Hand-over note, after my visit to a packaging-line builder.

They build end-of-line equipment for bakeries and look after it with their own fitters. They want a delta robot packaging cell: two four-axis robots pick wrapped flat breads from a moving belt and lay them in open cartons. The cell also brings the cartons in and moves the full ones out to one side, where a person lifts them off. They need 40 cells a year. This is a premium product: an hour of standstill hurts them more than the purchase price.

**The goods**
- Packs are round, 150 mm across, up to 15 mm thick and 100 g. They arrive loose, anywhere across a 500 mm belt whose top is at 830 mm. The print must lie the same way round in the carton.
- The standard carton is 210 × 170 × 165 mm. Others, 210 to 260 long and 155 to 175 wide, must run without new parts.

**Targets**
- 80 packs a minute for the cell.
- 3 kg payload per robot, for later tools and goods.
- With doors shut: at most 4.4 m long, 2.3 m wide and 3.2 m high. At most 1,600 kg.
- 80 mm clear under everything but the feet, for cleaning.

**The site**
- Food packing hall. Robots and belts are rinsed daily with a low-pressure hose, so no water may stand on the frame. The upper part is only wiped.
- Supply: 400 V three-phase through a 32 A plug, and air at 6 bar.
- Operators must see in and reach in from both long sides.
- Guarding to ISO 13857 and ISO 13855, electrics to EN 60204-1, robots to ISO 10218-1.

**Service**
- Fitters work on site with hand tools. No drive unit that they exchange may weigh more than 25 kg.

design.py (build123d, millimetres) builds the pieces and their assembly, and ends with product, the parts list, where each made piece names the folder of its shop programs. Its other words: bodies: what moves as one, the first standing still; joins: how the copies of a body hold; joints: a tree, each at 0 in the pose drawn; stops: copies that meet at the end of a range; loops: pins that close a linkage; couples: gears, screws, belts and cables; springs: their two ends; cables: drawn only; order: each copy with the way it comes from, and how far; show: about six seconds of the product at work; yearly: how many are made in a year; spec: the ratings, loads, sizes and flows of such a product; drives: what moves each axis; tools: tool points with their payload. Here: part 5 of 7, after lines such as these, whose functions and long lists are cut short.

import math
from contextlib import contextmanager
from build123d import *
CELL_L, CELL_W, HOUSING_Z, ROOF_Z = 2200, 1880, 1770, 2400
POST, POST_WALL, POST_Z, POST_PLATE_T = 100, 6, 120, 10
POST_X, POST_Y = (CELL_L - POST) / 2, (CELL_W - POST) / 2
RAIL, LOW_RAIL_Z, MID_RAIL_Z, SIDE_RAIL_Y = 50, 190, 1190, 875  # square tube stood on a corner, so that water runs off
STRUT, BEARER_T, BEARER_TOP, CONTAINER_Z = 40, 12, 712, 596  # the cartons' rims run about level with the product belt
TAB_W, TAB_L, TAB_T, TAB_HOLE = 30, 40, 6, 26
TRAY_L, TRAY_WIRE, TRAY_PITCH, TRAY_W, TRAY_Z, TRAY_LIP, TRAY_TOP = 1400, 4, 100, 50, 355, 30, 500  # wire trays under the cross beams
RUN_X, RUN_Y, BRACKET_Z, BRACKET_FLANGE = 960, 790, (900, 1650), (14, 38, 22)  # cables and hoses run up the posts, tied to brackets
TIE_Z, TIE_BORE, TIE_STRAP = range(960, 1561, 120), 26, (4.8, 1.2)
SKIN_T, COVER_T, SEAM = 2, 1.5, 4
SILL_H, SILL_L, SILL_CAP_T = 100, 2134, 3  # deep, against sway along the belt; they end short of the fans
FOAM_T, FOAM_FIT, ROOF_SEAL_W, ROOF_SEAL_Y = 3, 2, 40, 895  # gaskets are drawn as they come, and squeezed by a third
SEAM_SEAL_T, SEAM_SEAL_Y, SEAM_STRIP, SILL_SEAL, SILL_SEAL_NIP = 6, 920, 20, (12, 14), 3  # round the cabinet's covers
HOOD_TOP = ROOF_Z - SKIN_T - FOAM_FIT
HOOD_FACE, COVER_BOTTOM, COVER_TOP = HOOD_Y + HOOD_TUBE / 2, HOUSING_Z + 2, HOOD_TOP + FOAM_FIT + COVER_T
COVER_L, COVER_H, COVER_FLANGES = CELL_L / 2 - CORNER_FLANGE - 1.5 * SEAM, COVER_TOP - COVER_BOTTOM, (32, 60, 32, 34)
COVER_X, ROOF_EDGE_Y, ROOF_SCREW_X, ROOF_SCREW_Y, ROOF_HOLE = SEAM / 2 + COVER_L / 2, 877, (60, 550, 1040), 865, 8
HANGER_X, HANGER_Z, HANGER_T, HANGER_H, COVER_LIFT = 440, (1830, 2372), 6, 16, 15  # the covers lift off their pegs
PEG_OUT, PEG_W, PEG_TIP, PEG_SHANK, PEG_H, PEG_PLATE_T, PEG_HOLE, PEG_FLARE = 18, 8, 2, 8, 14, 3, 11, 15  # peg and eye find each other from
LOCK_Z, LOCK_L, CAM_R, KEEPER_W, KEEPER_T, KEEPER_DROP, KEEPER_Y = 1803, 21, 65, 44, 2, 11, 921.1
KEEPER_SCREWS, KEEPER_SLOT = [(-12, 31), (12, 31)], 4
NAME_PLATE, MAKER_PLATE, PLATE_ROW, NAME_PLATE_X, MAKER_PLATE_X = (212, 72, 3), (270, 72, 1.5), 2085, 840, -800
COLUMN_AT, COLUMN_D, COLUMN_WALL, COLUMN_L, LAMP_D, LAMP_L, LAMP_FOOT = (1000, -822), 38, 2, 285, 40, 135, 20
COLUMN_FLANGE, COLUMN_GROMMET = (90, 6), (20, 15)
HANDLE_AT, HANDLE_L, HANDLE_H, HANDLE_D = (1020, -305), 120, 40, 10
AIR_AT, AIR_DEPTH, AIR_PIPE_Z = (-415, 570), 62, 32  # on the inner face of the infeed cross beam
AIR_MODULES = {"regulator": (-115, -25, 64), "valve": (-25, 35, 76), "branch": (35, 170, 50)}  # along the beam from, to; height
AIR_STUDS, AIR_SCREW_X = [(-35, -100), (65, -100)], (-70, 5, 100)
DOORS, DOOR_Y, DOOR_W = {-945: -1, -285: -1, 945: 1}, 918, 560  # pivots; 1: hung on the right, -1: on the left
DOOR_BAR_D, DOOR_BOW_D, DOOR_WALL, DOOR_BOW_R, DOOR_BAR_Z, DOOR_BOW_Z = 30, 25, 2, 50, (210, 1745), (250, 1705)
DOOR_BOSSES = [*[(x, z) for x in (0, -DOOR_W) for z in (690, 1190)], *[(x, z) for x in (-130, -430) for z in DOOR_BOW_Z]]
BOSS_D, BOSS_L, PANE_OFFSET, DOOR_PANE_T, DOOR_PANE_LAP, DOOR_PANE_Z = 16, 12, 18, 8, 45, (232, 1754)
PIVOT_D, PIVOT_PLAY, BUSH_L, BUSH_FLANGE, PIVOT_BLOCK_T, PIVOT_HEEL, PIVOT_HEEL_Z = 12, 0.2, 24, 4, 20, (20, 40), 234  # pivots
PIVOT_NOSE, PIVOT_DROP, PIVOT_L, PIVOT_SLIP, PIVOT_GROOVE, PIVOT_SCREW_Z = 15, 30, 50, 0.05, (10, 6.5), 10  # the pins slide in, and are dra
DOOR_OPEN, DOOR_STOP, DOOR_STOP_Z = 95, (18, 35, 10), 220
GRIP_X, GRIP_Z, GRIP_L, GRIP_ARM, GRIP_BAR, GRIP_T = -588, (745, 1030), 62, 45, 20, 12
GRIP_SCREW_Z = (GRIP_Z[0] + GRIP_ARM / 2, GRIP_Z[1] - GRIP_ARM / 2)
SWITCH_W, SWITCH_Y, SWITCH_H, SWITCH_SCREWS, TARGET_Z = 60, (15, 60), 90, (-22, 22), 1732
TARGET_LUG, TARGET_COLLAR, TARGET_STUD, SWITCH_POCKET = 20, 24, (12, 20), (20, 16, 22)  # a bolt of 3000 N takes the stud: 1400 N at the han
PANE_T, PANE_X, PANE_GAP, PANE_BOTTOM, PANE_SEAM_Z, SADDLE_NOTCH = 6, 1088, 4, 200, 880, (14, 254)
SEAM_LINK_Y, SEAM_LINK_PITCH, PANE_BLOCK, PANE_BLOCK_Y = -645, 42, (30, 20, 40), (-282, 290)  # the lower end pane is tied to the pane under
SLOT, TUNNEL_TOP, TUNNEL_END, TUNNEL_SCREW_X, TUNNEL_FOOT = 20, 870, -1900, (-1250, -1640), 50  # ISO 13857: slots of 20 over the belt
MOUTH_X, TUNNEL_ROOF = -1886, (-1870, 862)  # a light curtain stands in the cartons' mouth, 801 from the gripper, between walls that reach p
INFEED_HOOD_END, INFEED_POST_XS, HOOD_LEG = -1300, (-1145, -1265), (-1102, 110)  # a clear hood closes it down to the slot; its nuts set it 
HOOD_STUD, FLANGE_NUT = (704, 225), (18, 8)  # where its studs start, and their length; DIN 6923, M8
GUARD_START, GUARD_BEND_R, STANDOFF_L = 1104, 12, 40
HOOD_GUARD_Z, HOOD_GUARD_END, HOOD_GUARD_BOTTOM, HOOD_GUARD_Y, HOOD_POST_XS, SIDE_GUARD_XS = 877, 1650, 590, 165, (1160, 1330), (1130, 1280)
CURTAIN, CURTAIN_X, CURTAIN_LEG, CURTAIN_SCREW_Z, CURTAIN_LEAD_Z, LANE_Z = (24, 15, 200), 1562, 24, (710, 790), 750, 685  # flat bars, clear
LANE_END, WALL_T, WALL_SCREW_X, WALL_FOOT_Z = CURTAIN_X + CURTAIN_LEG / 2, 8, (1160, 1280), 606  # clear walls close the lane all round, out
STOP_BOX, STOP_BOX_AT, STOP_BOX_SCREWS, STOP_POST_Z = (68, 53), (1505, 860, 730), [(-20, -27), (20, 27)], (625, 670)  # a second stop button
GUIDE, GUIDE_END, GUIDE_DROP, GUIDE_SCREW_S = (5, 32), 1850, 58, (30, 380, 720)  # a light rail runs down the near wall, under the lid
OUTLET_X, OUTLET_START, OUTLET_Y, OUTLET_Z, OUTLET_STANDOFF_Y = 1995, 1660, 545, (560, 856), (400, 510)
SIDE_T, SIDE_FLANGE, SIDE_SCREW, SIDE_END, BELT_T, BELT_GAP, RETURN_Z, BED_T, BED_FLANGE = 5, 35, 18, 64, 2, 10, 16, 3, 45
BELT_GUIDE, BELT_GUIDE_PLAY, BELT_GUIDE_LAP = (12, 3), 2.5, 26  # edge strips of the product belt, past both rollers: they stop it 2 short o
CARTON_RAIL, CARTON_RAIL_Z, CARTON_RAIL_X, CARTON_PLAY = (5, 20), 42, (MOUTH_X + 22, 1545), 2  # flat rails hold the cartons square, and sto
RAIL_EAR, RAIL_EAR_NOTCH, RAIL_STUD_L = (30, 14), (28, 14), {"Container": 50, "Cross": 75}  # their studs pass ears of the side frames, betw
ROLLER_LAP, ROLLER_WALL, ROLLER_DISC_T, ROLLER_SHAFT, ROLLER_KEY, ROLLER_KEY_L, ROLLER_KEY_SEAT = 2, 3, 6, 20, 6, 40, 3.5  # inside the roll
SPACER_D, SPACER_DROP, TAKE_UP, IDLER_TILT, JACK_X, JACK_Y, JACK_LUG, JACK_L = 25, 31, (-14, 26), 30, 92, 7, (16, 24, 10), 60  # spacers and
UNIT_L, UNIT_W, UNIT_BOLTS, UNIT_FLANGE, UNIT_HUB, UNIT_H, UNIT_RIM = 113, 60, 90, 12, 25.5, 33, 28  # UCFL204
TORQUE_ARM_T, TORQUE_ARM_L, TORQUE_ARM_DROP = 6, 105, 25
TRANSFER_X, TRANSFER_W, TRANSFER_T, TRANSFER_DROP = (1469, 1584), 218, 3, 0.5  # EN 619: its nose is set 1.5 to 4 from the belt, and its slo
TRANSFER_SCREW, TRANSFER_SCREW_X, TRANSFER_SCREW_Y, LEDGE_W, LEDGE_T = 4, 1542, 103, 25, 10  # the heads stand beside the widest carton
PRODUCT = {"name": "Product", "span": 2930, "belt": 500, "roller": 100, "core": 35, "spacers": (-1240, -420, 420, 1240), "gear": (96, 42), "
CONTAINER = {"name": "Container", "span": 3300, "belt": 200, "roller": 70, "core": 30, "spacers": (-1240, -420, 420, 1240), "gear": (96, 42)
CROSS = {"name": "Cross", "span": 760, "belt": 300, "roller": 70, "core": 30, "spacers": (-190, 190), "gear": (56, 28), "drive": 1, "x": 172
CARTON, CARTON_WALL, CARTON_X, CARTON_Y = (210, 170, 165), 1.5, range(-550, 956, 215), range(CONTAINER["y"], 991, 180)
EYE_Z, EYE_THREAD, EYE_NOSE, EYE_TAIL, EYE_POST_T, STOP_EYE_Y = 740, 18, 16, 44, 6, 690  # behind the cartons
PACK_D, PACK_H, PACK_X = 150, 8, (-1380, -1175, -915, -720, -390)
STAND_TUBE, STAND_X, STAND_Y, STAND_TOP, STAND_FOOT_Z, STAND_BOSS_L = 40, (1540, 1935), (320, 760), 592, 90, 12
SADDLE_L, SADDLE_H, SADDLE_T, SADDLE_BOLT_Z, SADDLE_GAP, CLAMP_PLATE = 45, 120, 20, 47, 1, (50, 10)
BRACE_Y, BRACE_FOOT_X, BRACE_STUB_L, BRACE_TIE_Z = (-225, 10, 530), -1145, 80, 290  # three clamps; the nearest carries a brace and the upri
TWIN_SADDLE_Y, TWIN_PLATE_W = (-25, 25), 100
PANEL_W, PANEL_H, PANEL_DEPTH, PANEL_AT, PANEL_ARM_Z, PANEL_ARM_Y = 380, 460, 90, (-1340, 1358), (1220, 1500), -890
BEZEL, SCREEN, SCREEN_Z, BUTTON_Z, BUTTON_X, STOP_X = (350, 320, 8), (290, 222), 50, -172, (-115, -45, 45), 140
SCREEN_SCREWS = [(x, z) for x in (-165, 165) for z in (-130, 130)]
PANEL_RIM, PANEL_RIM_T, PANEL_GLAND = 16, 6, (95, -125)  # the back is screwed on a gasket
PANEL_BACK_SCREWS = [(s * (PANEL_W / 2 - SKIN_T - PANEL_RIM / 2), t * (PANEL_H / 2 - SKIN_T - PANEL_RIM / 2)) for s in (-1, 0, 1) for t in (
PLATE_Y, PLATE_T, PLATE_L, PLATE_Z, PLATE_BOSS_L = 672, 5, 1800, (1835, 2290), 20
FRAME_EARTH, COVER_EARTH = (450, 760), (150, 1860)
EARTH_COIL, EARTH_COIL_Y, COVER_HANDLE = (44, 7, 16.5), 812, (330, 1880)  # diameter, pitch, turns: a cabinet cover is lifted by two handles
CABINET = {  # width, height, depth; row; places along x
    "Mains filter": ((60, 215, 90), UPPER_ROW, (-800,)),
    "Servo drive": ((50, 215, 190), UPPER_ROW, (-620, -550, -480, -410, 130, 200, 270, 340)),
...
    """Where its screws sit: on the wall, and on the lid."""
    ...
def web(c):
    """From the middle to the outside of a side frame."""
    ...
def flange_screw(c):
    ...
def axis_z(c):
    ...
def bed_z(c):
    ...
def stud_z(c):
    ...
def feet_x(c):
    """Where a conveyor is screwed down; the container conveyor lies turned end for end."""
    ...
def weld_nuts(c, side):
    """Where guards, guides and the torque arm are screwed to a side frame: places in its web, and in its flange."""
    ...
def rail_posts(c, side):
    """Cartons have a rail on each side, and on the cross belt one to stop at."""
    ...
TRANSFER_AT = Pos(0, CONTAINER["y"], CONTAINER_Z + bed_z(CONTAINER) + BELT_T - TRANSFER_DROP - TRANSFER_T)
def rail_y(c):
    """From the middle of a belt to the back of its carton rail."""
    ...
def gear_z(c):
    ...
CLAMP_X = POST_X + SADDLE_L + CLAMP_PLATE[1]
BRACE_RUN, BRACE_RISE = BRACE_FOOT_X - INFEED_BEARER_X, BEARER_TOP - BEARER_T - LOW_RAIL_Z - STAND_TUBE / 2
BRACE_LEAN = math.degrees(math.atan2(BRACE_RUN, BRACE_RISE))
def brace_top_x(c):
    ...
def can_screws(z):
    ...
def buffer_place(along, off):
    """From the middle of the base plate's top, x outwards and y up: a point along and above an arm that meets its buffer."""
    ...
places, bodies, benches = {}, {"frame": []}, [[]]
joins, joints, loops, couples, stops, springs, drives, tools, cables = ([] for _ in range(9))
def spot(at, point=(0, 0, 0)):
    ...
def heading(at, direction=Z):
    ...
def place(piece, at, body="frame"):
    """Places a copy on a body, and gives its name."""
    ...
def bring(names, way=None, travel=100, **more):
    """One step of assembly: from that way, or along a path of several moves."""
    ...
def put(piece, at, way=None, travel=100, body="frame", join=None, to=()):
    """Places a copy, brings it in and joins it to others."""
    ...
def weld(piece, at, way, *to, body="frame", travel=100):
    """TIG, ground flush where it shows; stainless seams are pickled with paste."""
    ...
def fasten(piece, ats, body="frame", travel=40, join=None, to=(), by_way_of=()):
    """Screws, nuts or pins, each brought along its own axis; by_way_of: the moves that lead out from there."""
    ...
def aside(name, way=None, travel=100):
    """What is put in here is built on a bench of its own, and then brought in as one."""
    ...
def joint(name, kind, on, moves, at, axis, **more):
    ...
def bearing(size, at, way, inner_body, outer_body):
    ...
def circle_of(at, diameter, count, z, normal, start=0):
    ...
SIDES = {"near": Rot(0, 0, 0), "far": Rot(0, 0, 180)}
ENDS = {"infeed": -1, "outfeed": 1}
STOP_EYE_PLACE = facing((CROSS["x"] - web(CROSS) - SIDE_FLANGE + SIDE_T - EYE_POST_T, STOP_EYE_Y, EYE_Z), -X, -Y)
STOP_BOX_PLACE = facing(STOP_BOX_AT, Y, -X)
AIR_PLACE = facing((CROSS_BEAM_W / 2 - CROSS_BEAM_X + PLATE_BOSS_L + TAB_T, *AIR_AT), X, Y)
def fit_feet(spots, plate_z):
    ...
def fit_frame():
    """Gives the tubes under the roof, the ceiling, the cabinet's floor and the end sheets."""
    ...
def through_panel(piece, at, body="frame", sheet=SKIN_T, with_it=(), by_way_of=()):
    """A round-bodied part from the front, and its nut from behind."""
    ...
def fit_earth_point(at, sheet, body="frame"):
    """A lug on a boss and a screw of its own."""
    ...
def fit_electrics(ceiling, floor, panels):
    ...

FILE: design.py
def fit_cover(name, turn, x):
    body, latch, out = f"{name} cover", f"{name} latch", heading(turn, -Y)
    lock_at = turn * facing((x, -CELL_W / 2, LOCK_Z), -Y, X)
    with aside(body, [COVER_LIFT * Z, 100 * out]):
        cover = put("Cover", turn * facing((x, -CELL_W / 2, COVER_TOP - COVER_H / 2), -Y, X), body=body)
        for u, z in ((x + s * HANGER_X, z) for s in (-1, 1) for z in HANGER_Z):
            weld("Cover eye", turn * facing((u, -HOOD_FACE - PEG_OUT, z), Z, -Y), -out, cover, body=body, travel=40)
        if "far" in name:
            fit_earth_point(turn * facing((math.copysign(COVER_EARTH[0], x), COVER_T - CELL_W / 2, COVER_EARTH[1]), Y, -X), cover, body)
            for s in (-1, 1):
                weld("Cover handle", turn * facing((x + s * COVER_HANDLE[0], -CELL_W / 2, COVER_HANDLE[1]), -Y, X), out, cover, body=body, travel=40)
            put("Sill seal", turn * Pos(x, SILL_SEAL_NIP - HOOD_FACE, COVER_BOTTOM + COVER_T), Z, 20, body, "glue", cover)
            for s in (-1, 1) if "outfeed" in name else (-1,):  # the two covers share the seal between them
                put("Seam seal", facing((s * (COVER_L + SEAM_SEAL_T) / 2 - SEAM_SEAL_T / 2 - x, 0, 0), X, Y), s * X, 20, body, "glue", cover)
        lock = [place("Latch body", lock_at, body), place("Latch plug", lock_at, latch)]
        bring(lock, out, 40)
        fasten("Panel nut", [lock_at * facing((0, 0, -COVER_T), -Z)], body)
        put("Latch cam", lock_at * Pos(0, 0, -LOCK_L), -out, 30, latch)
        fasten("Button screw M5x10", [lock_at * facing((0, 0, -LOCK_L - 3), -Z)], latch)
        if "near" in name:
            plate, u = ("Name plate", NAME_PLATE_X) if x > 0 else ("Maker plate", MAKER_PLATE_X)
            put(plate, facing((u, -CELL_W / 2, PLATE_ROW), -Y, X), out, 30, body, "glue", cover)
    keeper_at = turn * Pos(x, -KEEPER_Y, HOUSING_Z + SILL_H + KEEPER_T)
    way_out = [-100 * out, -1000 * Z] if "near" in name else [(190 if "infeed" in name else 10) * X, -90 * out, 700 * Z]
    put("Latch keeper", keeper_at, [20 * Z, *way_out])  # a fitter screws it on first, and hangs the cover with the cam turned aside
    fasten("Button screw M5x8", [keeper_at * Pos(screw) for screw in KEEPER_SCREWS], travel=20, by_way_of=way_out)
    # The cam hooks behind the keeper and under it. Turned aside, it lets the cover rise; the slide ends where the pegs begin to taper,
    # and from there the cover is lifted off them and taken away outwards
    joint(body, "slide", "frame", body, lock_at.position, Z, range=[0, PEG_SHANK - PEG_PLATE_T], after={latch: 90}, lifts_off=True)
    joint(latch, "hinge", body, latch, lock_at.position, out, range=[0, 90], holds_by=lock[::-1])


def fit_roof_and_covers(tubes):
    put("Roof seal", Pos(0, 0, HOOD_TOP), Z, join="glue", to=tubes)
    for side, turn in SIDES.items():
        for end, e in ENDS.items():
            fit_cover(f"{side} {end}", turn, e * COVER_X * heading(turn, X).X)
    put("Infeed roof", SIDES["far"] * Pos(0, 0, ROOF_Z - SKIN_T), Z)
    with aside("outfeed roof", Z):
        sheet = put("Outfeed roof", Pos(0, 0, ROOF_Z - SKIN_T))
        flange = weld("Column flange", Pos(*COLUMN_AT, ROOF_Z), Z, sheet)
        stem = weld("Column stem", Pos(*COLUMN_AT, ROOF_Z + COLUMN_FLANGE[1]), Z, flange)
        put("Small grommet", facing((*COLUMN_AT, ROOF_Z), -Z), -Z, 20, join="snap", to=sheet)
        put("Roof handle", Pos(*HANDLE_AT, ROOF_Z), Z)
        fasten("Button screw M5x10", [facing((HANDLE_AT[0], HANDLE_AT[1] + s * HANDLE_L / 2, ROOF_Z - SKIN_T), -Z) for s in (-1, 1)])
    fasten("Pane screw M5x12", [Pos(e * x, s * ROOF_SCREW_Y, ROOF_Z) for e in (-1, 1) for x in ROOF_SCREW_X for s in (-1, 1)])
    lamp = [place(piece, Pos(*COLUMN_AT, ROOF_Z + COLUMN_L)) for piece in ("Signal lamp foot", "Signal lamp")]
    bring(lamp, Z, 60)
    joins.extend([[*lamp, "glue"], [lamp[0], stem, "glue"]])  # the foot is set in sealant; the lens sits on it by a bayonet


def fit_conveyor_side(c, at, side, rollers):
    """A side frame with its bearings, and the screws that tension the belt."""
    half, out = c["span"] / 2, heading(at, side * Y)
    frame = put(f"{c['name']} {'drive' if side == c['drive'] else 'far'} side", at)
    ear = polar(UNIT_BOLTS / 2, -IDLER_TILT) + X * (UNIT_L - UNIT_BOLTS) / 2  # where the jack bears on the idler's bearing
    weld("Jack lug", at * facing((JACK_X - half, side * web(c), axis_z(c) + ear.Y), -X, side * Y), out, frame, travel=40)
    if c is PRODUCT:
        weld("Long belt guide", at * Pos(0, side * ((c["belt"] + BELT_GUIDE[0]) / 2 + BELT_GUIDE_PLAY), bed_z(c)), Z, frame)
        if side > 0:
            weld("Sensor post", Pos(*CARTON_SENSOR_AT[:2], BEARER_TOP + SIDE_T), Z, frame, travel=40)
    studs, posts = weld_nuts(c, side)
    behind = [*[facing((x, side * (web(c) - SIDE_T), stud_z(c)), -side * Y, X) for x in studs], *[facing((x, side * flange_screw(c), 0), -Z, X) for x in posts]]
    fasten("Weld nut", [at * nut for nut in behind], travel=20, join="weld", to=frame)
    if c is CROSS and side > 0:
        weld("Transfer ledge", TRANSFER_AT * Pos(0, 0, -LEDGE_T), -X, frame)
        weld("Stop post", STOP_BOX_PLACE * Pos(0, 0, -EYE_POST_T), -X, frame)
        weld("Eye post", STOP_EYE_PLACE * Pos(0, 0, -EYE_POST_T), -X, frame)
    jack = lambda x, way: [at * facing((x - half, side * (web(c) + JACK_Y), axis_z(c) + ear.Y), way, Z)]
    fasten(f"Hex bolt M6x{JACK_L}", jack(ear.X + JACK_L, X), travel=JACK_L)
    fasten("Nut M6", jack(JACK_X - JACK_LUG[2], -X))
    seats = {end: at * facing((end * half, side * web(c), axis_z(c)), side * Y, X.rotate(Axis.Y, IDLER_TILT * (end < 0))) for end in rollers}
    for end, seat in seats.items():
        bring([place("Flange bearing", seat), place("Flange bearing ring", seat, rollers[end])], out, 50)
    bolts = [seat * Pos(s * UNIT_BOLTS / 2, 0, 0) for seat in seats.values() for s in (-1, 1)]
    fasten("Carriage bolt", [facing(spot(bolt, (0, 0, -SIDE_T)), -out, heading(at, X)) for bolt in bolts])
    fasten("Nut M10", [bolt * Pos(0, 0, UNIT_FLANGE) for bolt in bolts])
    return seats


def fit_conveyor(c, at):
    name, half, width, large, hand = c["name"], c["span"] / 2, c["gear"][0], c is not CROSS, c["drive"]
    rollers, toward, tubes = {1: f"{name} drive roller", -1: f"{name} idler roller"}, heading(at, hand * Y), {}
    axles = {end: at * facing((end * half, 0, axis_z(c)), hand * Y, X) for end in rollers}
    spacers = [(x, bed_z(c) - SPACER_DROP) for x in c["spacers"]]
    seats = [fit_conveyor_side(c, at, -hand, rollers)]
    beds = []
    for turn, way in ((0, 1), (180, -1)) if c is CONTAINER else ((0, 0),):
        with aside(f"{name} bed {len(beds) + 1}", toward):
            beds.append(put(f"{name} bed", at * Pos(0, 0, bed_z(c)) * Rot(0, 0, turn)))
            bring([place(f"{name} spacer", at * facing((x, 0, z), Y)) for x, z in spacers if way * x >= 0], -Z, 60)
    fasten("Cap screw M8x20", [at * facing((x, -hand * web(c), z), -hand * Y) for x, z in spacers])
    for end, body in rollers.items():
        with aside(body, toward):
            shaft = put(f"{name} {'drive' if end > 0 else 'idler'} shaft", axles[end], body=body)
            disc = "Large roller disc" if c is PRODUCT else "Small roller disc"
            discs = [weld(disc, axles[end] * facing((0, 0, s * (c["belt"] / 2 - ROLLER_DISC_T)), s * Z), s * toward, shaft, body=body, travel=200) for s in (-1, 1)]
            tubes[end] = weld(f"{name} roller", axles[end], -toward, *discs, body=body, travel=c["belt"] + 100)
        if end > 0:
            drive_shaft = shaft
    belt = put(f"{name} belt", at * Pos(0, 0, axis_z(c)), toward, c["belt"] + 200, join="rests", to=beds)  # it slides on its bed, and the crowns keep it in the middle
    with aside(f"{name} drive side", toward, 200):
        seats.append(fit_conveyor_side(c, at, hand, rollers))
    fasten("Cap screw M8x20", [at * facing((x, hand * web(c), z), hand * Y) for x, z in spacers])
    for end, body in rollers.items():
        fasten("Set screw M5x5", [side[end] * facing((0, ROLLER_SHAFT / 2 + 5, UNIT_H - 4), Y) for side in seats], body, 10)
    gear_at, stud_at = axles[1] * Pos(0, 0, gear_z(c)), at * facing((half - TORQUE_ARM_L, hand * web(c), stud_z(c)), hand * Y)
    fasten("Short standoff", [stud_at])
    put("Large torque arm" if large else "Small torque arm", gear_at * (Pos(0, 0, -TORQUE_ARM_T) if hand < 0 else Rot(180, 0, 0)), toward, 120)
    fasten("Cap screw M8x20", [stud_at * Pos(0, 0, STANDOFF_L + TORQUE_ARM_T)])
    fasten("Key 6x6x40", [gear_at * facing((ROLLER_SHAFT / 2 - ROLLER_KEY_SEAT, 0, width / 2 - 2), X, Z)], rollers[1], 10, "press", drive_shaft)  # tapped into a P9 seat
    kind = "Gearmotor" if large else "Small gearmotor"
    unit = [place(kind, gear_at), place(f"{kind} hub", gear_at, rollers[1]), *([place("Belt encoder", gear_at * Pos(0, 0, width))] if large else [])]
    bring(unit, toward, 120)
    fasten(f"Cap screw M6x{width - 6}", [gear_at * Pos(0, s * c["gear"][1], width - 12) for s in (-1, 1)], travel=width)
    if c is CROSS:
        put("Bearing cover", seats[0][1], -toward, 70, join="press", to=f"Flange bearing-{places['Flange bearing'].index(seats[0][1]) + 1}")
    joint(f"{name} belt", "hinge", "frame", rollers[1], axles[1].position, heading(at, Y))
    joint(f"{name} idler", "hinge", "frame", rollers[-1], axles[-1].position, heading(at, Y))
    couples.append({"follows": f"{name} idler", "drive": f"{name} belt", "between": [tubes[-1], tubes[1]], "belt": belt})
    drives.append({"joint": f"{name} belt", "by": unit[:2], "rated": 30 if large else 6, "peak": 60 if large else 12, "speed": 550})
    return belt, gear_at


def bolt_down(c, at):
    for s in (-1, 1):
        way_out = [heading(at, s * Y) * (12 if c is CROSS else 2), 300 * Z, heading(at, -s * Y) * 30]
        fasten("Hex bolt M8x16", [at * Pos(x, s * flange_screw(c), SIDE_T) for x in feet_x(c)], travel=20, by_way_of=way_out)


def fit_carton_rail(c, at, side):
    """A rail with its welded studs; the two nuts on each set it to the carton's size."""
    out, z, name = heading(at, side * Y), bed_z(c) + CARTON_RAIL_Z, c["name"]
    on_studs = lambda y, way: [at * facing((x, side * y, z), way * side * Y, X) for x in rail_posts(c, side)]
    start = c["x"] - CARTON_RAIL_X[0] if c is CONTAINER else 0
    with aside(f"{name} rail {side}", [-60 * out, -3600 * X if c is CONTAINER else 300 * Z]):
        rail = put(f"{name} rail", at * facing((start, side * (rail_y(c) - CARTON_RAIL[0] / 2), z), -X, -side * Y))
        fasten(f"{name} rail stud", on_studs(rail_y(c), 1), travel=20, join="weld", to=rail)
        bring([place("Nut M6", seat) for seat in on_studs(web(c) - SIDE_T, -1)], out, RAIL_STUD_L[name])
    fasten("Nut M6", on_studs(web(c), 1), travel=30)


def fit_saddles(end, ys, build, offsets=(0,)):
    """Split clamps on a low end rail, each of one pair of saddles or more; build() welds the stand that they hold."""
    seat = lambda y: facing((end * POST_X, y, LOW_RAIL_Z), end * X, Y)
    pairs = [y + offset for y in ys for offset in offsets]
    halves = lambda s: [put("Saddle", facing((end * POST_X, y, LOW_RAIL_Z), -s * Y, s * X), s * X, 60) for y in pairs]
    halves(end)
    with aside(f"{'outfeed' if end > 0 else 'infeed'} stand", end * X):
        build([seat(y) * Pos(0, 0, SADDLE_L) for y in ys])
    halves(-end)
    fasten("Hex bolt M10x100", [seat(y) * facing((0, s * SADDLE_BOLT_Z, -SADDLE_L), -Z) for y in pairs for s in (-1, 1)], travel=110)


def build_stand(plates):
    top_z, last = STAND_TOP - STAND_TUBE / 2, None
    for y, plate_at in zip(STAND_Y, plates):
        with aside(f"stand side {y}", Y if last else None):
            rail = put("Stand rail", facing((CLAMP_X, y, LOW_RAIL_Z), X, Y))
            weld("Clamp plate", plate_at, -X, rail)
            leg = weld("Stand leg", Pos(STAND_X[1], y, STAND_FOOT_Z + POST_PLATE_T), X, rail)
            weld("Stand foot plate", Pos(STAND_X[1], y, STAND_FOOT_Z), -Z, leg)
            post = weld("Stand post", facing((STAND_X[0], y, LOW_RAIL_Z + STAND_TUBE / 2), Z, -X), Z, rail)
            top = weld("Stand top", facing((STAND_X[0], y, top_z), X, Z), Z, leg, post)
            fasten("Stand boss", [Pos(CROSS["x"] + s * flange_screw(CROSS), y, STAND_TOP) for s in (-1, 1)], join="weld", to=top)
        if last:
            joins.extend([tie, tube, "weld"] for tie, tube in zip(last, (rail, leg)))
        else:
            last = [weld("Stand tie", facing((x, y + STAND_TUBE / 2, LOW_RAIL_Z), Y, X), Y, tube) for x, tube in zip(STAND_X, (rail, leg))]
    fit_feet([(STAND_X[1], y) for y in STAND_Y], STAND_FOOT_Z)


def build_braces(plates):
    """Two braces and an upright with its arm carry the product conveyor's overhang, and a third brace the container conveyor's."""
    foot_z, (near, middle, far), half = LOW_RAIL_Z + STAND_TUBE / 2, BRACE_Y, STAND_TUBE / 2
    foot = lambda y: Pos(BRACE_FOOT_X, y, foot_z) * Rot(0, -BRACE_LEAN, 0)
    top = lambda c, *legs: weld(f"{c['name']} brace bearer", Pos(brace_top_x(c), 0, c["z"] - BEARER_T), Z, *legs)
    stub = lambda piece, y, *legs: weld(piece, facing((-CLAMP_X, y, LOW_RAIL_Z), -X, Y), -Z, *legs)
    legs = [put("Product brace", foot(middle))]
    tie = weld("Brace tie", foot(middle + half) * facing((0, 0, BRACE_TIE_Z - foot_z), Y, X), Y, legs[0])
    legs.append(weld("Container brace", foot(far), Y, tie))
    top(CONTAINER, legs[1])
    bearer = top(PRODUCT, legs[0])
    for y, leg, plate_at in zip((middle, far), legs, plates[1:]):
        weld("Twin clamp plate", plate_at, X, stub("Brace stub", y, leg))
    arm = weld("Upright arm", facing((BRACE_FOOT_X, near + half, foot_z + BRACE_RISE - half), -X, Z), -Z, bearer)
    legs = [weld("Infeed upright", Pos(BRACE_FOOT_X, near + half, foot_z), -Z, arm), weld("Product brace", foot(near - half), -Y, bearer)]
    weld("Twin clamp plate", plates[0], X, stub("Wide stub", near, *legs))


def screw_end_pane(name, end, thickness=PANE_T):
    fasten(f"Pane screw M6x{16 if thickness == PANE_T else 10}", [facing((end * (PANE_X + thickness), y, z), end * X) for y, z in PANE_SCREWS[name]])


def fit_end_pane(name, end, way, thickness=PANE_T):
    put(name, facing((end * (PANE_X + thickness / 2) - thickness / 2, 0, 0), X, Y), way)
    screw_end_pane(name, end, thickness)

def fit_conveyors():
    """Gives each conveyor's belt and the place of its gearmotor."""
    product_at, container_at = Pos(0, PRODUCT["y"], BEARER_TOP), Pos(CONTAINER["x"], CONTAINER["y"], CONTAINER_Z) * Rot(0, 0, 180)
    cross_at = Pos(CROSS["x"], CROSS["y"], STAND_TOP) * Rot(0, 0, 90)
    fit_end_pane("Infeed bottom pane", -1, -X)
    fit_end_pane("Outfeed bottom pane", 1, X)
    fit_saddles(-1, BRACE_Y, build_braces, TWIN_SADDLE_Y)
    fit_saddles(1, STAND_Y, build_stand)
    with aside("cross conveyor", Z):
        cross = fit_conveyor(CROSS, cross_at)
    bolt_down(CROSS, cross_at)
    with aside("container conveyor", [5 * Z, -3600 * X]):
        container = fit_conveyor(CONTAINER, container_at)
    bolt_down(CONTAINER, container_at)
    put("Transfer plate", TRANSFER_AT, [4 * Z, 110 * X, 300 * Z])
    for s in (-1, 1):
        fasten(f"Cap screw M{TRANSFER_SCREW}x12", [TRANSFER_AT * Pos(TRANSFER_SCREW_X, s * TRANSFER_SCREW_Y, TRANSFER_T)], travel=14, by_way_of=[s * 20 * Y, 300 * Z])
    for side in (-1, 1):
        fit_carton_rail(CONTAINER, container_at, side)
    put("Photo eye", STOP_EYE_PLACE, -X, 30)
    fasten("Photo eye nut", [STOP_EYE_PLACE * facing((0, 0, -EYE_POST_T), -Z)], travel=20)
    with aside("product conveyor", [20 * Z, 3200 * X]):
        product = fit_conveyor(PRODUCT, product_at)
    bolt_down(PRODUCT, product_at)
    fit_carton_rail(CROSS, cross_at, -1)
    put("Carton sensor", Pos(CARTON_SENSOR_AT), Z, 100)
    fasten("Set screw M5x6", [Pos(CARTON_SENSOR_AT) * facing((SENSOR_ROD_D / 2 + 6, 0, SENSOR_CLAMP[1] - 12), X)], travel=15)
    return product, container, cross


def fit_guards():
    with aside("lower end pane", [14 * X, 300 * Z, 400 * X]):
        put("Lower end pane", facing((PANE_X, 0, 0), X, Y))
        bring([place("Pane block", at) for at in pane_blocks()], X, 40)
        fasten("Pane screw M6x16", [pane_block_screws(at)[0] for at in pane_blocks()])
    screw_end_pane("Lower end pane", 1)
    for name, end, out, lift in (("Upper end pane", 1, 14, 10), ("Light shield", -1, 70, 300), ("Infeed pane", -1, 52, 260)):
        fit_end_pane(name, end, [out * end * X, lift * Z, 400 * end * X], SKIN_T if "shield" in name else PANE_T)
    put("Seam link", facing((PANE_X - TAB_T, SEAM_LINK_Y, PANE_SEAM_Z - PANE_GAP / 2), X, Y), -X, 30)
    fasten("Pane screw M6x16", [facing((PANE_X + PANE_T, y, z), X) for y, z in LINK_SCREWS])
    for name, y, side in zip(("Near", "Far"), WALL_Y, (-1, 1)):
        outside = y + side * WALL_T
        with aside(f"{name} lane side", Z, 350):
            put(f"{name} wall", facing((0, max(y, outside), 0), -Y, X))
            put("Light curtain", facing((CURTAIN_X, y, 0), -side * Y, side * X), -side * Y, 40)
            fasten("Pane screw M5x16", [facing((CURTAIN_X, outside, z), side * Y) for z in CURTAIN_SCREW_Z])
            bring([place("Guard block", at) for at in lid_blocks(side)], -side * Y, 40)
            fasten("Pane screw M6x20", [lid_block_screws(at)[0] for at in lid_blocks(side)])
            if side < 0:
                put("Outlet rail", GUIDE_AT, -Y, 40)
                fasten("Pane screw M6x16", [GUIDE_AT * facing((s, 0, -WALL_T), -Z) for s in GUIDE_SCREW_S])
        fasten("Pane screw M8x25", [facing((x, outside, CONTAINER_Z + stud_z(CONTAINER)), side * Y) for x in WALL_SCREW_X])
    bring([place("Stop box", STOP_BOX_PLACE), place("Stop box head", STOP_BOX_PLACE * Pos(0, 0, STOP_BOX[1]))], Y)
    fasten("Cap screw M5x12", [STOP_BOX_PLACE * facing((*screw, -EYE_POST_T), -Z) for screw in STOP_BOX_SCREWS])
    with aside("infeed tunnel", Z, 300):
        put("Infeed tunnel", Pos(0, CONTAINER["y"], 0))
        for y, side in zip(WALL_Y, (-1, 1)):
            put("Light curtain", facing((MOUTH_X, y, 0), -side * Y, side * X), -side * Y, 40)
            fasten("Pane screw M5x12", [facing((MOUTH_X, y + side * PANE_T, z), side * Y) for z in CURTAIN_SCREW_Z])
    fasten("Pane screw M8x20", [facing((x, CONTAINER["y"] + s * (web(CONTAINER) + PANE_T), CONTAINER_Z + stud_z(CONTAINER)), s * Y) for x in TUNNEL_SCREW_X for s in (-1, 1)])
    on_flanges = lambda xs: [Pos(x, s * flange_screw(PRODUCT), BEARER_TOP + SIDE_T) for x in xs for s in (-1, 1)]
    hood_studs = [Pos(at.position.X, at.position.Y) for at in on_flanges(INFEED_POST_XS)]
    for k, at in enumerate(hood_studs, 1):
        with aside(f"hood stud {k}", Z, 30):
            put("Hood stud", at * Pos(0, 0, HOOD_STUD[0]))
            fasten("Flange nut", [at * facing((0, 0, SLOT_Z), -Z)], travel=160)
            put("Nut M8", at * Pos(0, 0, BEARER_TOP + SIDE_T), -Z, 40)
    put("Infeed hood", Pos(0, 0, SLOT_Z), [100 * Z, -300 * X])
    fasten("Flange nut", [at * Pos(0, 0, SLOT_Z + PANE_T) for at in hood_studs], travel=90)
    side_studs = [facing((x, -web(PRODUCT), BEARER_TOP + stud_z(PRODUCT)), -Y) for x in SIDE_GUARD_XS]
    outlet_studs = [facing((CROSS["x"] + web(CROSS), y, STAND_TOP + stud_z(CROSS)), X) for y in OUTLET_STANDOFF_Y]
    for guard, at, way, standoff, studs, length in (
        ("Side guard", facing((0, -web(PRODUCT) - STANDOFF_L, 0), -Y, X), [300 * Z], "Short standoff", side_studs, STANDOFF_L),
        ("Belt hood", Pos(0, 0, HOOD_GUARD_Z), [300 * Z], "Hood standoff", on_flanges(HOOD_POST_XS), HOOD_GUARD_Z - BEARER_TOP - SIDE_T),
        ("Outlet guard", Pos(), [350 * Z], "Outlet standoff", outlet_studs, OUTLET_X - CROSS["x"] - web(CROSS)),
    ):
        fasten(standoff, studs, travel=20)
        put(guard, at, way)
        fasten("Pane screw M8x16", [stud * Pos(0, 0, length + PANE_T) for stud in studs])
    for at in guard_blocks():
        put("Guard block", at, -Z, 350)
        fasten("Pane screw M6x16", [block_screw(at, side) for side in (-1, 1)])
    fasten("Pane screw M6x16", [pane_block_screws(at)[1] for at in pane_blocks()])
    put("Outlet lid", LID_AT, Z)
    fasten("Pane screw M6x16", [lid_block_screws(at)[1] for side in (-1, 1) for at in lid_blocks(side)])


def fit_air_unit():
    with aside("air unit", X, 220):
        put("Air plate", AIR_PLACE * Pos(0, 0, -TAB_T))
        bring([place(f"Air {module}", AIR_PLACE) for module in AIR_MODULES], X, 200)
        fasten("Air gauge", [AIR_PLACE * Pos(AIR_SCREW_X[2], 0, AIR_DEPTH)])
        fasten("Cap screw M6x16", [AIR_PLACE * facing((x, 0, -TAB_T), -Z) for x in AIR_SCREW_X])
    fasten("Cap screw M8x20", [AIR_PLACE * Pos(*stud, 0) for stud in AIR_STUDS])


def fit_door(name, at, hand, heel):
    """at: on the floor, under the pivot."""
    out, face, hung = heading(at, -Y), -PANE_OFFSET - DOOR_PANE_T, "Right" if hand > 0 else "Left"
    outside = lambda x, z, y=face: at * facing((hand * x, y, z), -Y, X)
    switch_at = at * Pos(-hand * DOOR_W / 2, 0, HOUSING_Z)
    switch = put("Door switch", switch_at, -Z)
    fasten("Cap screw M5x12", [switch_at * facing((s, SWITCH_Y[1] - 20, -6), -Z) for s in SWITCH_SCREWS])
    with aside(name, out):
        bar = put(f"{hung} door bar", at, body=name)
        bow = weld(f"{hung} door bow", at, heading(at, -hand * X), bar, body=name)
        for x, z in DOOR_BOSSES:
            weld("Door boss", outside(x, z, -PANE_OFFSET), out, bow if x else bar, body=name, travel=30)
        stop_at = at * Rot(0, 0, -hand * DOOR_OPEN) * facing((0, 0, DOOR_STOP_Z + DOOR_STOP[2] * (hand < 0)), hand * Z, hand * X)
        stop = weld("Door stop", stop_at, heading(stop_at, X), bar, body=name, travel=30)
        for z, way in zip(DOOR_BAR_Z, (Z, -Z)):
            put("Door bush", at * facing((0, 0, z), way), -way, 40, name, "press", bar)
        weld("Target lug", at * facing((-hand * DOOR_W / 2 - TARGET_LUG / 2, 0, 0), X, Y), Z, bow, body=name, travel=30)
        target = fasten("Switch target", [at * facing((-hand * DOOR_W / 2, TARGET_LUG / 2, TARGET_Z), Y, X)], name)[0]
        put("Door pane", outside(0, 0, -PANE_OFFSET) if hand > 0 else at * facing((0, face, 0), Y, -X), out, 30, name)
        fasten("Pane screw M6x16", [outside(x, z) for x, z in DOOR_BOSSES], name)
        put("Door handle", at * facing((hand * GRIP_X + GRIP_T / 2, face, 0), -X, -Y), out, 30, name)
        fasten("Pane screw M6x20", [at * facing((hand * GRIP_X, -PANE_OFFSET, z), Y) for z in GRIP_SCREW_Z], name)
    pins = [at * facing((0, 0, z), way, X) for z, way in ((DOOR_BAR_Z[0] - BUSH_FLANGE - PIVOT_DROP, -Z), (HOUSING_Z, Z))]
    fasten("Pivot pin", pins, travel=PIVOT_L + 5)
    fasten("Set screw M6x10", [facing(spot(pin, (0, 0, -PIVOT_SCREW_Z)) + out * PIVOT_NOSE, out) for pin in pins], travel=15)
    joint(name, "hinge", "frame", name, spot(at, (0, 0, DOOR_BAR_Z[0])), hand * Z, range=[0, DOOR_OPEN], holds_by="hand")  # shut, the switch's catch and bolt hold it
    stops.extend([{"joint": name, "at": 0, "between": [target, switch]}, {"joint": name, "at": DOOR_OPEN, "between": [stop, heel]}])


PANEL_PLACE = facing((PANEL_AT[0], -CELL_W / 2, PANEL_AT[1]), -Y, X)


def weld_panel_case():
    """Gives the rim that its back is screwed to."""
    arms = [weld("Panel arm", facing((-CELL_L / 2, PANEL_ARM_Y, z), -X, Y), -X, "Post-1") for z in PANEL_ARM_Z]
    flange = weld("Panel flange", facing((PANEL_AT[0] + PANEL_W / 2, PANEL_ARM_Y, sum(PANEL_ARM_Z) / 2), X, Y), -X, *arms)
    with aside("panel case", -X):
        case = put("Panel case", PANEL_PLACE)
        rim = weld("Panel rim", PANEL_PLACE * Pos(0, 0, SKIN_T + FOAM_FIT - PANEL_DEPTH), Y, case, travel=40)
    joins.append([case, flange, "weld"])
    return rim


def fit_panel(rim):
    screen_at = PANEL_PLACE * Pos(0, SCREEN_Z, 0)
    unit = [place("Touch panel", screen_at), place("Touch screen", screen_at)]
    bring(unit, -Y, 80)
    joins.append([*unit, "glue"])
    fasten("Cap screw M5x8", [screen_at * facing((x, z, -SKIN_T), -Z) for x, z in SCREEN_SCREWS], travel=100)
    for piece, x in zip(("Key switch", "Push button", "Push button"), BUTTON_X):
        through_panel(piece, PANEL_PLACE * Pos(x, BUTTON_Z, 0))
    through_panel("Stop button", PANEL_PLACE * Pos(STOP_X, BUTTON_Z, 0), with_it=["Stop collar"])
    back_at = PANEL_PLACE * Pos(0, 0, -PANEL_DEPTH)
    put("Panel gasket", back_at * Pos(0, 0, SKIN_T + FOAM_FIT - FOAM_T), Y, 40, join="glue", to=rim)
    with aside("panel back", Y, 40):
        put("Panel back", back_at)
        through_panel("Cable gland", back_at * facing(PANEL_GLAND, -Z))
    fasten("Button screw M5x10", [back_at * facing(screw, -Z) for screw in PANEL_BACK_SCREWS])


def arm_angles(carrier):
    """How far each upper arm hangs down for a place of the carrier, from the middle of the shoulders."""
    angles = []
    for azimuth in ARM_AZIMUTHS:
        out, side, up = Vector(carrier).rotate(Axis.Z, -azimuth) + Vector(WRIST_R - SHOULDER_R, 0, 0)
        far = math.hypot(out, up)
        angles.append(math.degrees(math.atan2(-up, out) - math.acos((ARM_L**2 + far**2 + side**2 - ROD_L**2) / (2 * ARM_L * far))))
    return angles


def fit_drive(tag, at, angle):
    """One shoulder drive, at the middle of its arm's hub."""
    arm, rotor, axis = f"{tag} arm", f"{tag} rotor", heading(at)
    turned, nut_z = at * Rot(0, 0, angle), REAR_BEARING_Z + REAR_BEARING[2]
    key_at = [turned * facing(((SHAFT_END_D - 0.02) / 2 - KEY_SEAT, 0, z), X, Z) for z in KEY_Z]
    housing = put("Drive housing", at)
    with aside(f"{tag} spindle", axis, 200):
        shaft = put("Shoulder shaft", turned, body=arm)
        front = bearing(6006, at * Pos(0, 0, FRONT_BEARING_Z), -axis, arm, "frame")
        rear = bearing(6206, at * Pos(0, 0, REAR_BEARING_Z), axis, arm, "frame")
        put("Shaft nut", turned * Pos(0, 0, nut_z), axis, body=arm)
        fasten("Key 8x7x36", key_at[1:], arm, 10, "press", shaft)  # the keys are tapped into P9 seats, and shut in by their hubs
    joins.extend([[front[0], shaft, "press"], [rear[0], shaft, "press"], [front[1], housing, "press"], [rear[1], housing, "press"]])
    put("Bearing retainer", at * Pos(0, 0, nut_z), axis)
    fasten("Cap screw M4x12", circle_of(at, RETAINER_CIRCLE, 4, nut_z + RETAINER[2], Z, 45), travel=70)
    put("Shaft seal", at * Pos(0, 0, NECK_Z), -axis, join="press", to=housing)
    fasten("Key 8x7x36", key_at[:1], arm, 10, "press", shaft)
    reducer_at, motor_at = at * Pos(0, 0, HOUSING_END), at * Pos(0, 0, MOTOR_Z)
    reducer = place("Shoulder reducer", reducer_at), place("Shoulder reducer output", reducer_at * Rot(0, 0, angle), arm), place("Shoulder reducer input", reducer_at, rotor)
    with aside(f"{tag} reducer", axis):  # its clamp screw is drawn tight through the housing, once the four screws are in
        bring(list(reducer))
        fasten("Cap screw M10x30", [turned * facing((-CLAMP_R, CLAMP_SEAT, HOUSING_END + OUTPUT_CLAMP_Z), Y)], arm)
    joins.append([shaft, reducer[1], "clamp"])
    seats = circle_of(reducer_at, REDUCER_CIRCLE, 4, -REDUCER_GRIP, -Z)
    fasten("Bonded seal", seats)
    fasten("Cap screw M8x70", [seat * Pos(0, 0, BONDED_SEAL[2]) for seat in seats], travel=90)
    motor = [place("Shoulder motor", motor_at), place("Shoulder rotor", motor_at, rotor), place("Shoulder brake", motor_at * Pos(0, 0, MOTOR_L)), place("Shoulder encoder", motor_at * Pos(0, 0, MOTOR_L + BRAKE_L))]
    bring(motor, axis)
    joins.append([motor[1], reducer[2], "clamp"])
    fasten("Cap screw M5x16", [reducer_at * facing((INPUT_CLAMP[0], 5, INPUT_CLAMP[1]), Y)], rotor, 80)
    fasten("Cap screw M6x20", circle_of(motor_at, MOTOR_CIRCLE, 4, MOTOR_FLANGE_T, Z, 45), travel=200)
    put("Heat bridge", motor_at * Pos(0, 0, BRIDGE_Z), axis, 200, join="glue", to=motor[0])  # with heat-conducting silicone
    put("Can seal", at * Pos(0, 0, SPIGOT_Z + CAN_RING_Z), axis, CAN_L)
    put("Drive can", at * Pos(0, 0, SPIGOT_Z), axis, CAN_L + 20)
    lid_at = at * Pos(0, 0, SPIGOT_Z + CAN_L)
    with aside(f"{tag} lid", axis, 60):  # a drive is unplugged here, and changed as one
        put("Can lid", lid_at)
        put("Can seal", lid_at * Pos(0, 0, -CAN_RING_Z), -axis, 20)
        fasten("Motor connector", [lid_at * Pos(*connector, CAN_LID_T) for connector in CONNECTORS])
    fasten("Button screw M5x10", [at * screw for z in (CAN_SCREW_Z, CAN_L - CAN_SCREW_Z) for screw in can_screws(SPIGOT_Z + z)])
    # The three ranges don't hold at once: the controller keeps the carrier in its workspace, and off the rails, the light and the other robot;
    # past it, an arm meets its buffer or the telescope one of its two
    joint(f"{tag} shoulder", "hinge", "frame", arm, at.position, axis, range=[ARM_UP - angle, ARM_DOWN - angle])
    joint(f"{tag} motor", "hinge", "frame", rotor, motor_at.position, axis)
    couples.append({"follows": f"{tag} motor", "drive": f"{tag} shoulder", "ratio": SHOULDER_RATIO, "between": [reducer[2], reducer[1]], "unit": True})
    drives.append({"joint": f"{tag} shoulder", "by": motor[:2], "rated": 90, "peak": 150, "speed": 840, "brake": True})
    return housing, shaft


def fit_upper_arm(tag, at, shaft, with_hose):
    """at: x along the arm, z along the shoulder's axis."""
    arm, axis, along = f"{tag} arm", heading(at), heading(at, X)
    with aside(f"{tag} upper arm", [-50 * axis, -350 * Z]):
        hub = put("Arm hub", at * facing((0, 0, 0), X, -Z), body=arm)
        tube = put("Arm tube", at * facing((HUB_SHOULDER, 0, 0), X), along, body=arm, join="glue", to=hub)
        put("Elbow head", at * facing((ARM_L, 0, 0), -X, Z), along, body=arm, join="glue", to=tube)
        fasten("Ball stud", [at * facing((ARM_L, 0, s * HEAD_W / 2), s * Z, X) for s in (-1, 1)], arm)
    if with_hose:
        put("Arm hose clip", at * facing((ARM_CLIP_X, 0, 0), X, -Z), -axis, 50, arm, "clamp", tube)
    put("Hub washer", at * facing((0, 0, -HUB_W / 2), -Z), -axis, 30, arm)
    fasten("Hub screw with thread lock", [at * facing((0, 0, -HUB_W / 2 - HUB_WASHER_T), -Z)], arm)
    fasten("Cap screw M10x35", [at * facing((-CLAMP_R, HUB_STEP, x), Y) for x in HUB_CLAMP_X], arm)
    joins.append([shaft, hub, "clamp"])


def fit_rods(tag, elbow, wrist, axis, carrier, first, with_hose):
    """A pair of rods, sprung on to the balls at the elbow and the wrist. Gives the place of the rod that carries the hose."""
    along = (elbow - wrist).normalized()
    across = (axis - along * axis.dot(along)).normalized()
    eyes, rods = [], []
    for side, letter in ((-1, "a"), (1, "b")):
        body, low, high, out = f"{tag} rod {letter}", wrist + axis * side * PAIR_W / 2, elbow + axis * side * PAIR_W / 2, across * side
        at = facing(low + out * BALL_OFFSET, along, out)
        ends = [at, at * facing((0, 0, ROD_L), -Z, X)]
        with aside(body, [30 * out, -350 * Z, -math.copysign(80, high.X) * X]):
            tube = put("Rod tube", at * Pos(0, 0, SOCKET_SHOULDER), body=body)
            for end in ends:
                socket = put("Ball socket", end, -heading(end), body=body, join="glue", to=tube)
                put("Socket liner", end * facing((-BALL_OFFSET, 0, 0), X, Z), -out, 20, body, "press", socket)
            fasten("Spring anchor", [end * facing((-ROD_D / 2, 0, ANCHOR_Z), -X, Z) for end in ends], body)
            if with_hose and side < 0:
                for z in HOSE_CLIP_Z:
                    put("Rod hose clip", at * Pos(0, 0, z), out, 30, body, "clamp", tube)
        eyes.append([[body, spot(end, (-ROD_D / 2 - ANCHOR_EYE, 0, ANCHOR_Z))] for end in ends])
        rods.append(at)
        joint(f"{tag} elbow {letter}", "ball", f"{tag} arm", body, high, along, range=[-BALL_SWING, BALL_SWING])
        if first and side < 0:
            joint(f"{tag} wrist", "ball", body, carrier, low, along, range=[-BALL_SWING, BALL_SWING])
        else:
            loops.append({"between": [body, carrier], "type": "ball", "at": low, "axis": along})
    for start, end in zip(*eyes):
        line = (end[1] - start[1]).normalized()
        spring = put("Rod spring", facing((start[1] + end[1]) / 2 - line * SPRING_L / 2, line), along.cross(across), 30, start[0])
        springs.append({"copy": spring, "from": start, "to": end})
    return rods[0]


def lock_fork(at, body, fork, travel=40, by_way_of=()):
    """A pin through a fork's hub and the shaft in it."""
    fasten(f"Dowel {LOCK_PIN_D}x{LOCK_PIN_L}", [at * facing((0, -LOCK_PIN_L / 2, YOKE_PIN_Z), Y)], body, travel, "press", fork, by_way_of)


def fit_telescope(tag, top, bottom, turn):
    """Both cardan joints and the slide between them; the outer yokes are in phase."""
    down, pin = (bottom - top).normalized(), polar(1, turn)
    second = down.cross(pin).normalized()
    bar_at, tube_at = facing(top, down, second), facing(bottom, -down, second)
    bar, tube, upper, lower = (f"{tag} {n}" for n in ("slide bar", "slide tube", "upper yoke", "tool"))
    piston_at, guide_at = bar_at * Pos(0, 0, YOKE_STUB_Z + SPLINE_L), tube_at * Pos(0, 0, SLIDE_TUBE_Z + SLIDE_TUBE_L)
    spline = [place("Spline shaft", bar_at * Pos(0, 0, YOKE_STUB_Z), bar), place("Spline nut", guide_at * Pos(0, 0, GUIDE_FLOOR), tube)]
    bring(spline)
    put("Fork buffer", bar_at * Pos(0, 0, YOKE_L), -down, 40, bar, "press", spline[0])
    guide = put("Slide guide", guide_at, down, SPLINE_L, tube, "press", spline[1])
    fasten("Set screw M5x6", [guide_at * facing((0, SPLINE_NUT[0] / 2 - SPLINE_KEY_SEAT + 6, GUIDE_FLOOR + SPLINE_NUT[1] / 2), Y)], tube, 10)
    put("Piston buffer", piston_at * Pos(0, 0, -PISTON_BUFFER[1]), down, 40, bar, "press", spline[0])
    put("Slide piston", piston_at, down, body=bar)
    fasten("Cap screw M5x20", [piston_at * Pos(0, 0, PISTON_L - 6)], bar)
    outer = put("Slide tube", tube_at * Pos(0, 0, SLIDE_TUBE_Z), down, SLIDE_TUBE_L, tube, "glue", guide)
    fasten("Button screw M3x8", [guide_at * facing((s * GUIDE_D / 2, 0, -GUIDE_SOCKET / 2), s * X) for s in (-1, 1)], tube)
    plug = put("Tube plug", tube_at, down, 40, tube, "glue", outer)
    fasten(f"Dowel {LOCK_PIN_D}x{LOCK_PIN_L}", [tube_at * facing((0, -LOCK_PIN_L / 2, SLIDE_TUBE_Z + TUBE_PLUG_L / 2), Y)], tube, 40, "press", plug)
    ends = []
    for at, hub, cross, own_body, body in ((bar_at, Z, f"{tag} upper cross", bar, upper), (tube_at, -Z, f"{tag} lower cross", tube, lower)):
        unit = [place("Cardan fork", at, own_body), place("Cardan cross", facing(at.position, pin.cross(second), pin), cross), place("Cardan fork", facing(at.position, hub, pin), body)]
        bring(unit, -heading(at), 40)
        lock_fork(at, own_body, unit[0])
        ends.append(unit[2])
    length, tube_end = (bottom - top).length, SLIDE_TUBE_Z + SLIDE_TUBE_L
    shortest, longest = tube_end + GUIDE_FLOOR + SPLINE_NUT[1] + FORK_BUFFER[1] + YOKE_L, tube_end + YOKE_STUB_Z + SPLINE_L - PISTON_BUFFER[1]
    lean_a, lean_b = math.degrees(math.asin(-second.Z)), math.degrees(math.asin(down.dot(pin)))
    swing = lambda lean: [-CARDAN_SWING - lean, CARDAN_SWING - lean]
    joint(f"{tag} upper cardan a", "hinge", upper, f"{tag} upper cross", top, pin, range=swing(lean_a))
    joint(f"{tag} upper cardan b", "hinge", f"{tag} upper cross", bar, top, second, range=swing(lean_b))
    joint(f"{tag} telescope", "slide", bar, tube, guide_at.position, down, range=[shortest - length, longest - length])
    joint(f"{tag} lower cardan", "hinge", tube, f"{tag} lower cross", bottom, second, range=swing(-lean_b))
    loops.extend({"between": [f"{tag} lower cross", lower], "at": bottom + pin * s * CROSS_W / 2, "axis": pin} for s in (-1, 1))
    return ends


def fit_rotation_drive(tag, at):
    """at: on the base plate, x along the pins of the upper yoke."""
    upper, rotor = f"{tag} upper yoke", f"{tag} rotation rotor"
    reducer_at = at * Pos(0, 0, BELL_H)
    motor_at = reducer_at * Pos(0, 0, SMALL_REDUCER_L)
    put("Rotation bell", at)
    reducer = place("Rotation reducer", reducer_at), place("Rotation reducer output", reducer_at, upper), place("Rotation reducer input", reducer_at, rotor)
    bring(list(reducer), Z)
    fasten("Cap screw M5x20", circle_of(reducer_at, SMALL_CIRCLE, 4, -BELL_T, -Z, 45), travel=100)
    motor = [place("Rotation motor", motor_at), place("Rotation rotor", motor_at, rotor), place("Rotation encoder", motor_at * Pos(0, 0, SMALL_MOTOR_L))]
    bring(motor, Z)
    joins.append([motor[1], reducer[2], "clamp"])
    fasten("Cap screw M4x12", [reducer_at * facing((SMALL_INPUT_CLAMP[0], 4, SMALL_INPUT_CLAMP[1]), Y)], rotor, 60)
    fasten("Cap screw M5x20", circle_of(motor_at, SMALL_MOTOR_CIRCLE, 4, MOTOR_FLANGE_T, Z, 45), travel=180)
    joint(f"{tag} rotation", "hinge", "frame", upper, reducer_at.position, Z)
    joint(f"{tag} rotation motor", "hinge", "frame", rotor, motor_at.position, Z)
    couples.append({"follows": f"{tag} rotation motor", "drive": f"{tag} rotation", "ratio": ROTATION_RATIO, "between": [reducer[2], reducer[1]], "unit": True})
    drives.append({"joint": f"{tag} rotation", "by": motor[:2], "rated": 4.8, "peak": 6, "speed": 4800})


def fit_carrier(tag, at, tool_at):
    body, tool, seat = f"{tag} carrier", f"{tag} tool", TOOL_BEARING[2]
    carrier = put("Carrier", at, body=body)
    fasten("Ball stud", [at * Rot(0, 0, a) * facing((WRIST_R, s * HEAD_W / 2, 0), s * Y, X) for a in (0, 120, 240) for s in (-1, 1)], body, 16)
    lower = bearing(6902, at * Pos(0, 0, LOWER_BEARING_Z), Z, tool, body)
    shaft = put("Tool shaft", tool_at, -Z, body=tool)
    ring_at = at * Rot(0, 0, RING_PORT_ANGLE)
    with aside(f"{tag} vacuum ring", Z, 70):
        ring = put("Vacuum ring", ring_at, body=body)
        for z, way in zip(RING_SEAL_Z, (-Z, Z)):
            put("Ring seal", at * Pos(0, 0, z), way, 30, body)
        fasten("Vacuum elbow", [ring_at * facing((RING_PORT_FLAT, 0, RING_PORT_Z), X, Z)], body)
    fasten("Cap screw M3x35", circle_of(at, RING_CIRCLE, 3, RING_TOP, Z), body)
    upper = bearing(6902, at * Pos(0, 0, RING_TOP - seat), Z, tool, body)
    joins.extend(pair for (inner, outer), housing in ((lower, carrier), (upper, ring)) for pair in ([inner, shaft, "press"], [outer, housing, "press"]))
    put("Tool circlip", tool_at * Pos(0, 0, RING_TOP), Z, body=tool, join="snap", to=shaft)
    fasten("Dowel 5x14", [tool_at * facing(polar(TOOL_CIRCLE / 2, 45, TOOL_FLANGE_Z + 8), -Z)], tool, 20, "press", shaft)
    joint(f"{tag} tool bearing", "hinge", body, tool, at.position, Z)


def fit_gripper(tag, at):
    tool = f"{tag} tool"
    put("Gripper seal", at * Pos(0, 0, TOOL_PILOT_L - 0.75), -Z, 20, tool)
    with aside(f"{tag} gripper", -Z, 30):
        gripper = put("Gripper", at, body=tool)
        fasten("Gripper sleeve", circle_of(at, TOOL_CIRCLE, 4, -GRIPPER_HUB_T, Z), tool, 20, "press", gripper)
        for x, y in ((-1, -1), (-1, 1), (1, -1), (1, 1)):
            cup_at = at * Pos(x * CUP_PITCH / 2, y * CUP_PITCH / 2, -GRIPPER_L)
            put("Cup insert", cup_at, -Z, 20, tool, "press", gripper)  # melted in
            bring([place("Cup fitting", cup_at, tool), place("Suction cup", cup_at, tool)], -Z, 30)
    fasten("Cap screw M5x20", circle_of(at, TOOL_CIRCLE, 4, -GRIPPER_HUB_T, -Z), tool, 180)
    tools.append({"on": gripper, "at": spot(at, (0, 0, -GRIPPER_L)), "payload_kg": PAYLOAD_KG})

def fit_robot(tag, x):
    centre, angles, shafts = Vector(x, ROBOT_Y, SHOULDER_Z), arm_angles(CARRIER_POSE), {}
    base_at = Pos(x, ROBOT_Y, BASE_Z) * Rot(0, 0, ARM_AZIMUTHS[0])
    shoulders = [facing(centre + polar(SHOULDER_R, a), polar(1, a + 90), polar(1, a)) for a in ARM_AZIMUTHS]
    carrier_at = Pos(centre + Vector(CARRIER_POSE)) * Rot(0, 0, ARM_AZIMUTHS[0])
    tool_at = Pos(carrier_at.position) * Rot(0, 0, TOOL_POSE)
    top, bottom = spot(base_at, (0, 0, BASE_T + UPPER_CROSS_Z)), spot(carrier_at, (0, 0, LOWER_CROSS_Z))
    with aside(f"{tag} head", -Z, 700):
        plate = put("Base plate", base_at)
        fasten(f"Dowel {PAD_PIN_D}x24", circle_of(base_at, 2 * (PILLAR_R + PAD_PIN_R), 3, BASE_T + PAD_SLOT[2] - 25, Z, PILLAR_AZIMUTHS[0] - ARM_AZIMUTHS[0]), join="press", to=plate)
        for turn in (0, 120, 240):
            at = base_at * Rot(0, 0, turn) * facing((0, 0, BASE_T), -Y, X)
            put("Buffer bracket", at, Z)
            fasten("Cap screw M8x40", [at * facing((r, BUFFER_BRACKET[1], 0), Y) for r in BUFFER_SCREWS])
            fasten("Arm buffer", [at * facing(buffer_place(BUFFER_AT, BUFFER_H), polar(1, BUFFER_ANGLE - 90))])
        for k, (at, angle) in enumerate(zip(shoulders, angles), 1):
            with aside(f"{tag}.{k} drive", -Z, 100):
                housing, shafts[k] = fit_drive(f"{tag}.{k}", at, angle)
                fasten("Dowel 6x20", [at * facing((u, 9 - HOUSING_FLAT, z), -Y) for u, z in MOUNT_DOWELS], travel=20, join="press", to=housing)
            fasten("Cap screw M8x35", [at * facing((u, -HOUSING_FLAT - BASE_T, z), -Y) for u, z in MOUNT_HOLES])
    fasten("Cap screw M12x35", [facing(Vector(x, ROBOT_Y, BASE_Z) + polar(PILLAR_R, a), -Z) for a in PILLAR_AZIMUTHS])
    with aside(f"{tag} rotation drive", -Z, 500):
        fit_rotation_drive(tag, base_at * Pos(0, 0, BASE_T))
    fasten("Cap screw M8x25", circle_of(base_at, BELL_CIRCLE, 3, -BELL_T, -Z))
    for k, (at, angle) in enumerate(zip(shoulders, angles), 1):
        fit_upper_arm(f"{tag}.{k}", at * Rot(0, 0, angle), shafts[k], k == 3)
    with aside(f"{tag} telescope", -Z, 250):
        upper_yoke, lower_yoke = fit_telescope(tag, top, bottom, TOOL_POSE)
    lock_fork(Pos(top) * Rot(0, 0, TOOL_POSE), f"{tag} upper yoke", upper_yoke, 80, [-330 * X])
    with aside(f"{tag} carrier", -Z, 60):
        fit_carrier(tag, carrier_at, tool_at)
    lock_fork(tool_at * facing((0, 0, LOWER_CROSS_Z), -Z, X), f"{tag} tool", lower_yoke)
    for k, (at, angle) in enumerate(zip(shoulders, angles), 1):
        elbow, wrist = spot(at, polar(ARM_L, angle)), carrier_at.position + heading(at, X) * WRIST_R
        hose_rod = fit_rods(f"{tag}.{k}", elbow, wrist, heading(at), f"{tag} carrier", k == 1, k == 3)
    fit_gripper(tag, tool_at * Pos(0, 0, TOOL_FLANGE_Z))
    return shoulders, angles, hose_rod, carrier_at


roof_tubes, *hood_sheets = fit_frame()
panel_rim = weld_panel_case()
robots = {tag: fit_robot(tag, x) for tag, x in ROBOTS.items()}
fit_electrics(*hood_sheets)
for k, (side, x) in enumerate(((side, x) for side in SIDES for x in DOORS), 1):
    fit_door(f"door {k}", SIDES[side] * Pos(x, -DOOR_Y, 0), DOORS[x], f"Lower pivot-{k}")
fit_roof_and_covers(roof_tubes)
conveyors = fit_conveyors()
fit_guards()
fit_air_unit()
fit_panel(panel_rim)
for z in TIE_Z:
    bring([place("Cable tie", Pos(RUN_X, RUN_Y, z) * Rot(0, 0, 225))], in_place="tied")
for x in PACK_X[::-1]:
    put("Round pack", Pos(x, PRODUCT["y"], BEARER_TOP + bed_z(PRODUCT) + BELT_T), -X, x + CELL_L, join="rests", to=conveyors[0][0])
for x in CARTON_X[::-1]:
    put("Carton", Pos(x, CONTAINER["y"], CONTAINER_Z + bed_z(CONTAINER) + BELT_T), -X, x + CELL_L, join="rests", to=conveyors[1][0])
for y in CARTON_Y:
    put("Carton", Pos(CROSS["x"], y, STAND_TOP + bed_z(CROSS) + BELT_T), Y, 800, join="rests", to=conveyors[2][0])


# ======== Cables and hoses

ORANGE, VIOLET, EARTH, GREY, RED, PALE, CREAM, BLACK, WHITE = (f"{colour} plastic" for colour in ("#e0701c", "#6c4a9a", "#8fb030", "#9aa0a4", "#b02820", "#c4ccd6", "#e0dccc", "black", "white"))
LOFT_Z, FRONT_Y, TRAY_BED = 2310, 902, TRAY_Z + 8  # where cables cross the top deck and the cabinet's front, and lie in a tray


def bends(d, corners):
    """Points and directions along straight runs that are joined by bends of up to six diameters' radius."""
    corners = [Vector(c) for c in corners]
    runs = [b - a for a, b in zip(corners, corners[1:])]
    points = [(corners[0], runs[0])]
    for k, (corner, before, after) in enumerate(zip(corners[1:], runs, runs[1:])):
        room = min(before.length * (0.95 if k == 0 else 0.49), after.length * (0.95 if k == len(runs) - 2 else 0.49))
        lead = min(room, max(6 * d * math.tan(math.radians(before.get_angle(after) / 2)), d))
        points += [(corner - before.normalized() * lead, before), (corner + after.normalized() * lead, after)]
    return [["frame", point, way.normalized()] for point, way in (*points, (corners[-1], runs[-1]))]


def cable(d, finish, *corners, then=()):
    cables.append({"d": d, "finish": finish, "through": [*bends(d, corners), *then]})


def unit_face(name, k, up, out, aside=0):
    """A point on the k-th unit of a kind: up from its middle and out from the plate, both as parts of its size."""
    (_, high, deep), row, xs = CABINET[name]
    return Vector(xs[k] + aside, PLATE_Y + PLATE_T + out * deep, row + up * high / 2)


def socket(name, k, up):
    return unit_face(name, k, up, 1) + 4 * Y


def jumper(d, finish, start, end, y=FRONT_Y):
    cable(d, finish, start, (start.X, y, start.Z), (end.X, y, end.Z), end)


def chain(d, finish, *sockets, y=FRONT_Y):
    for start, end in zip(sockets, sockets[1:]):
        jumper(d, finish, start, end, y)


def from_above(end, start, z=LOFT_Z):
    """The corners of a run across the top deck and down on to a unit."""
    return (start.X, start.Y, z), (end.X, end.Y, z), end
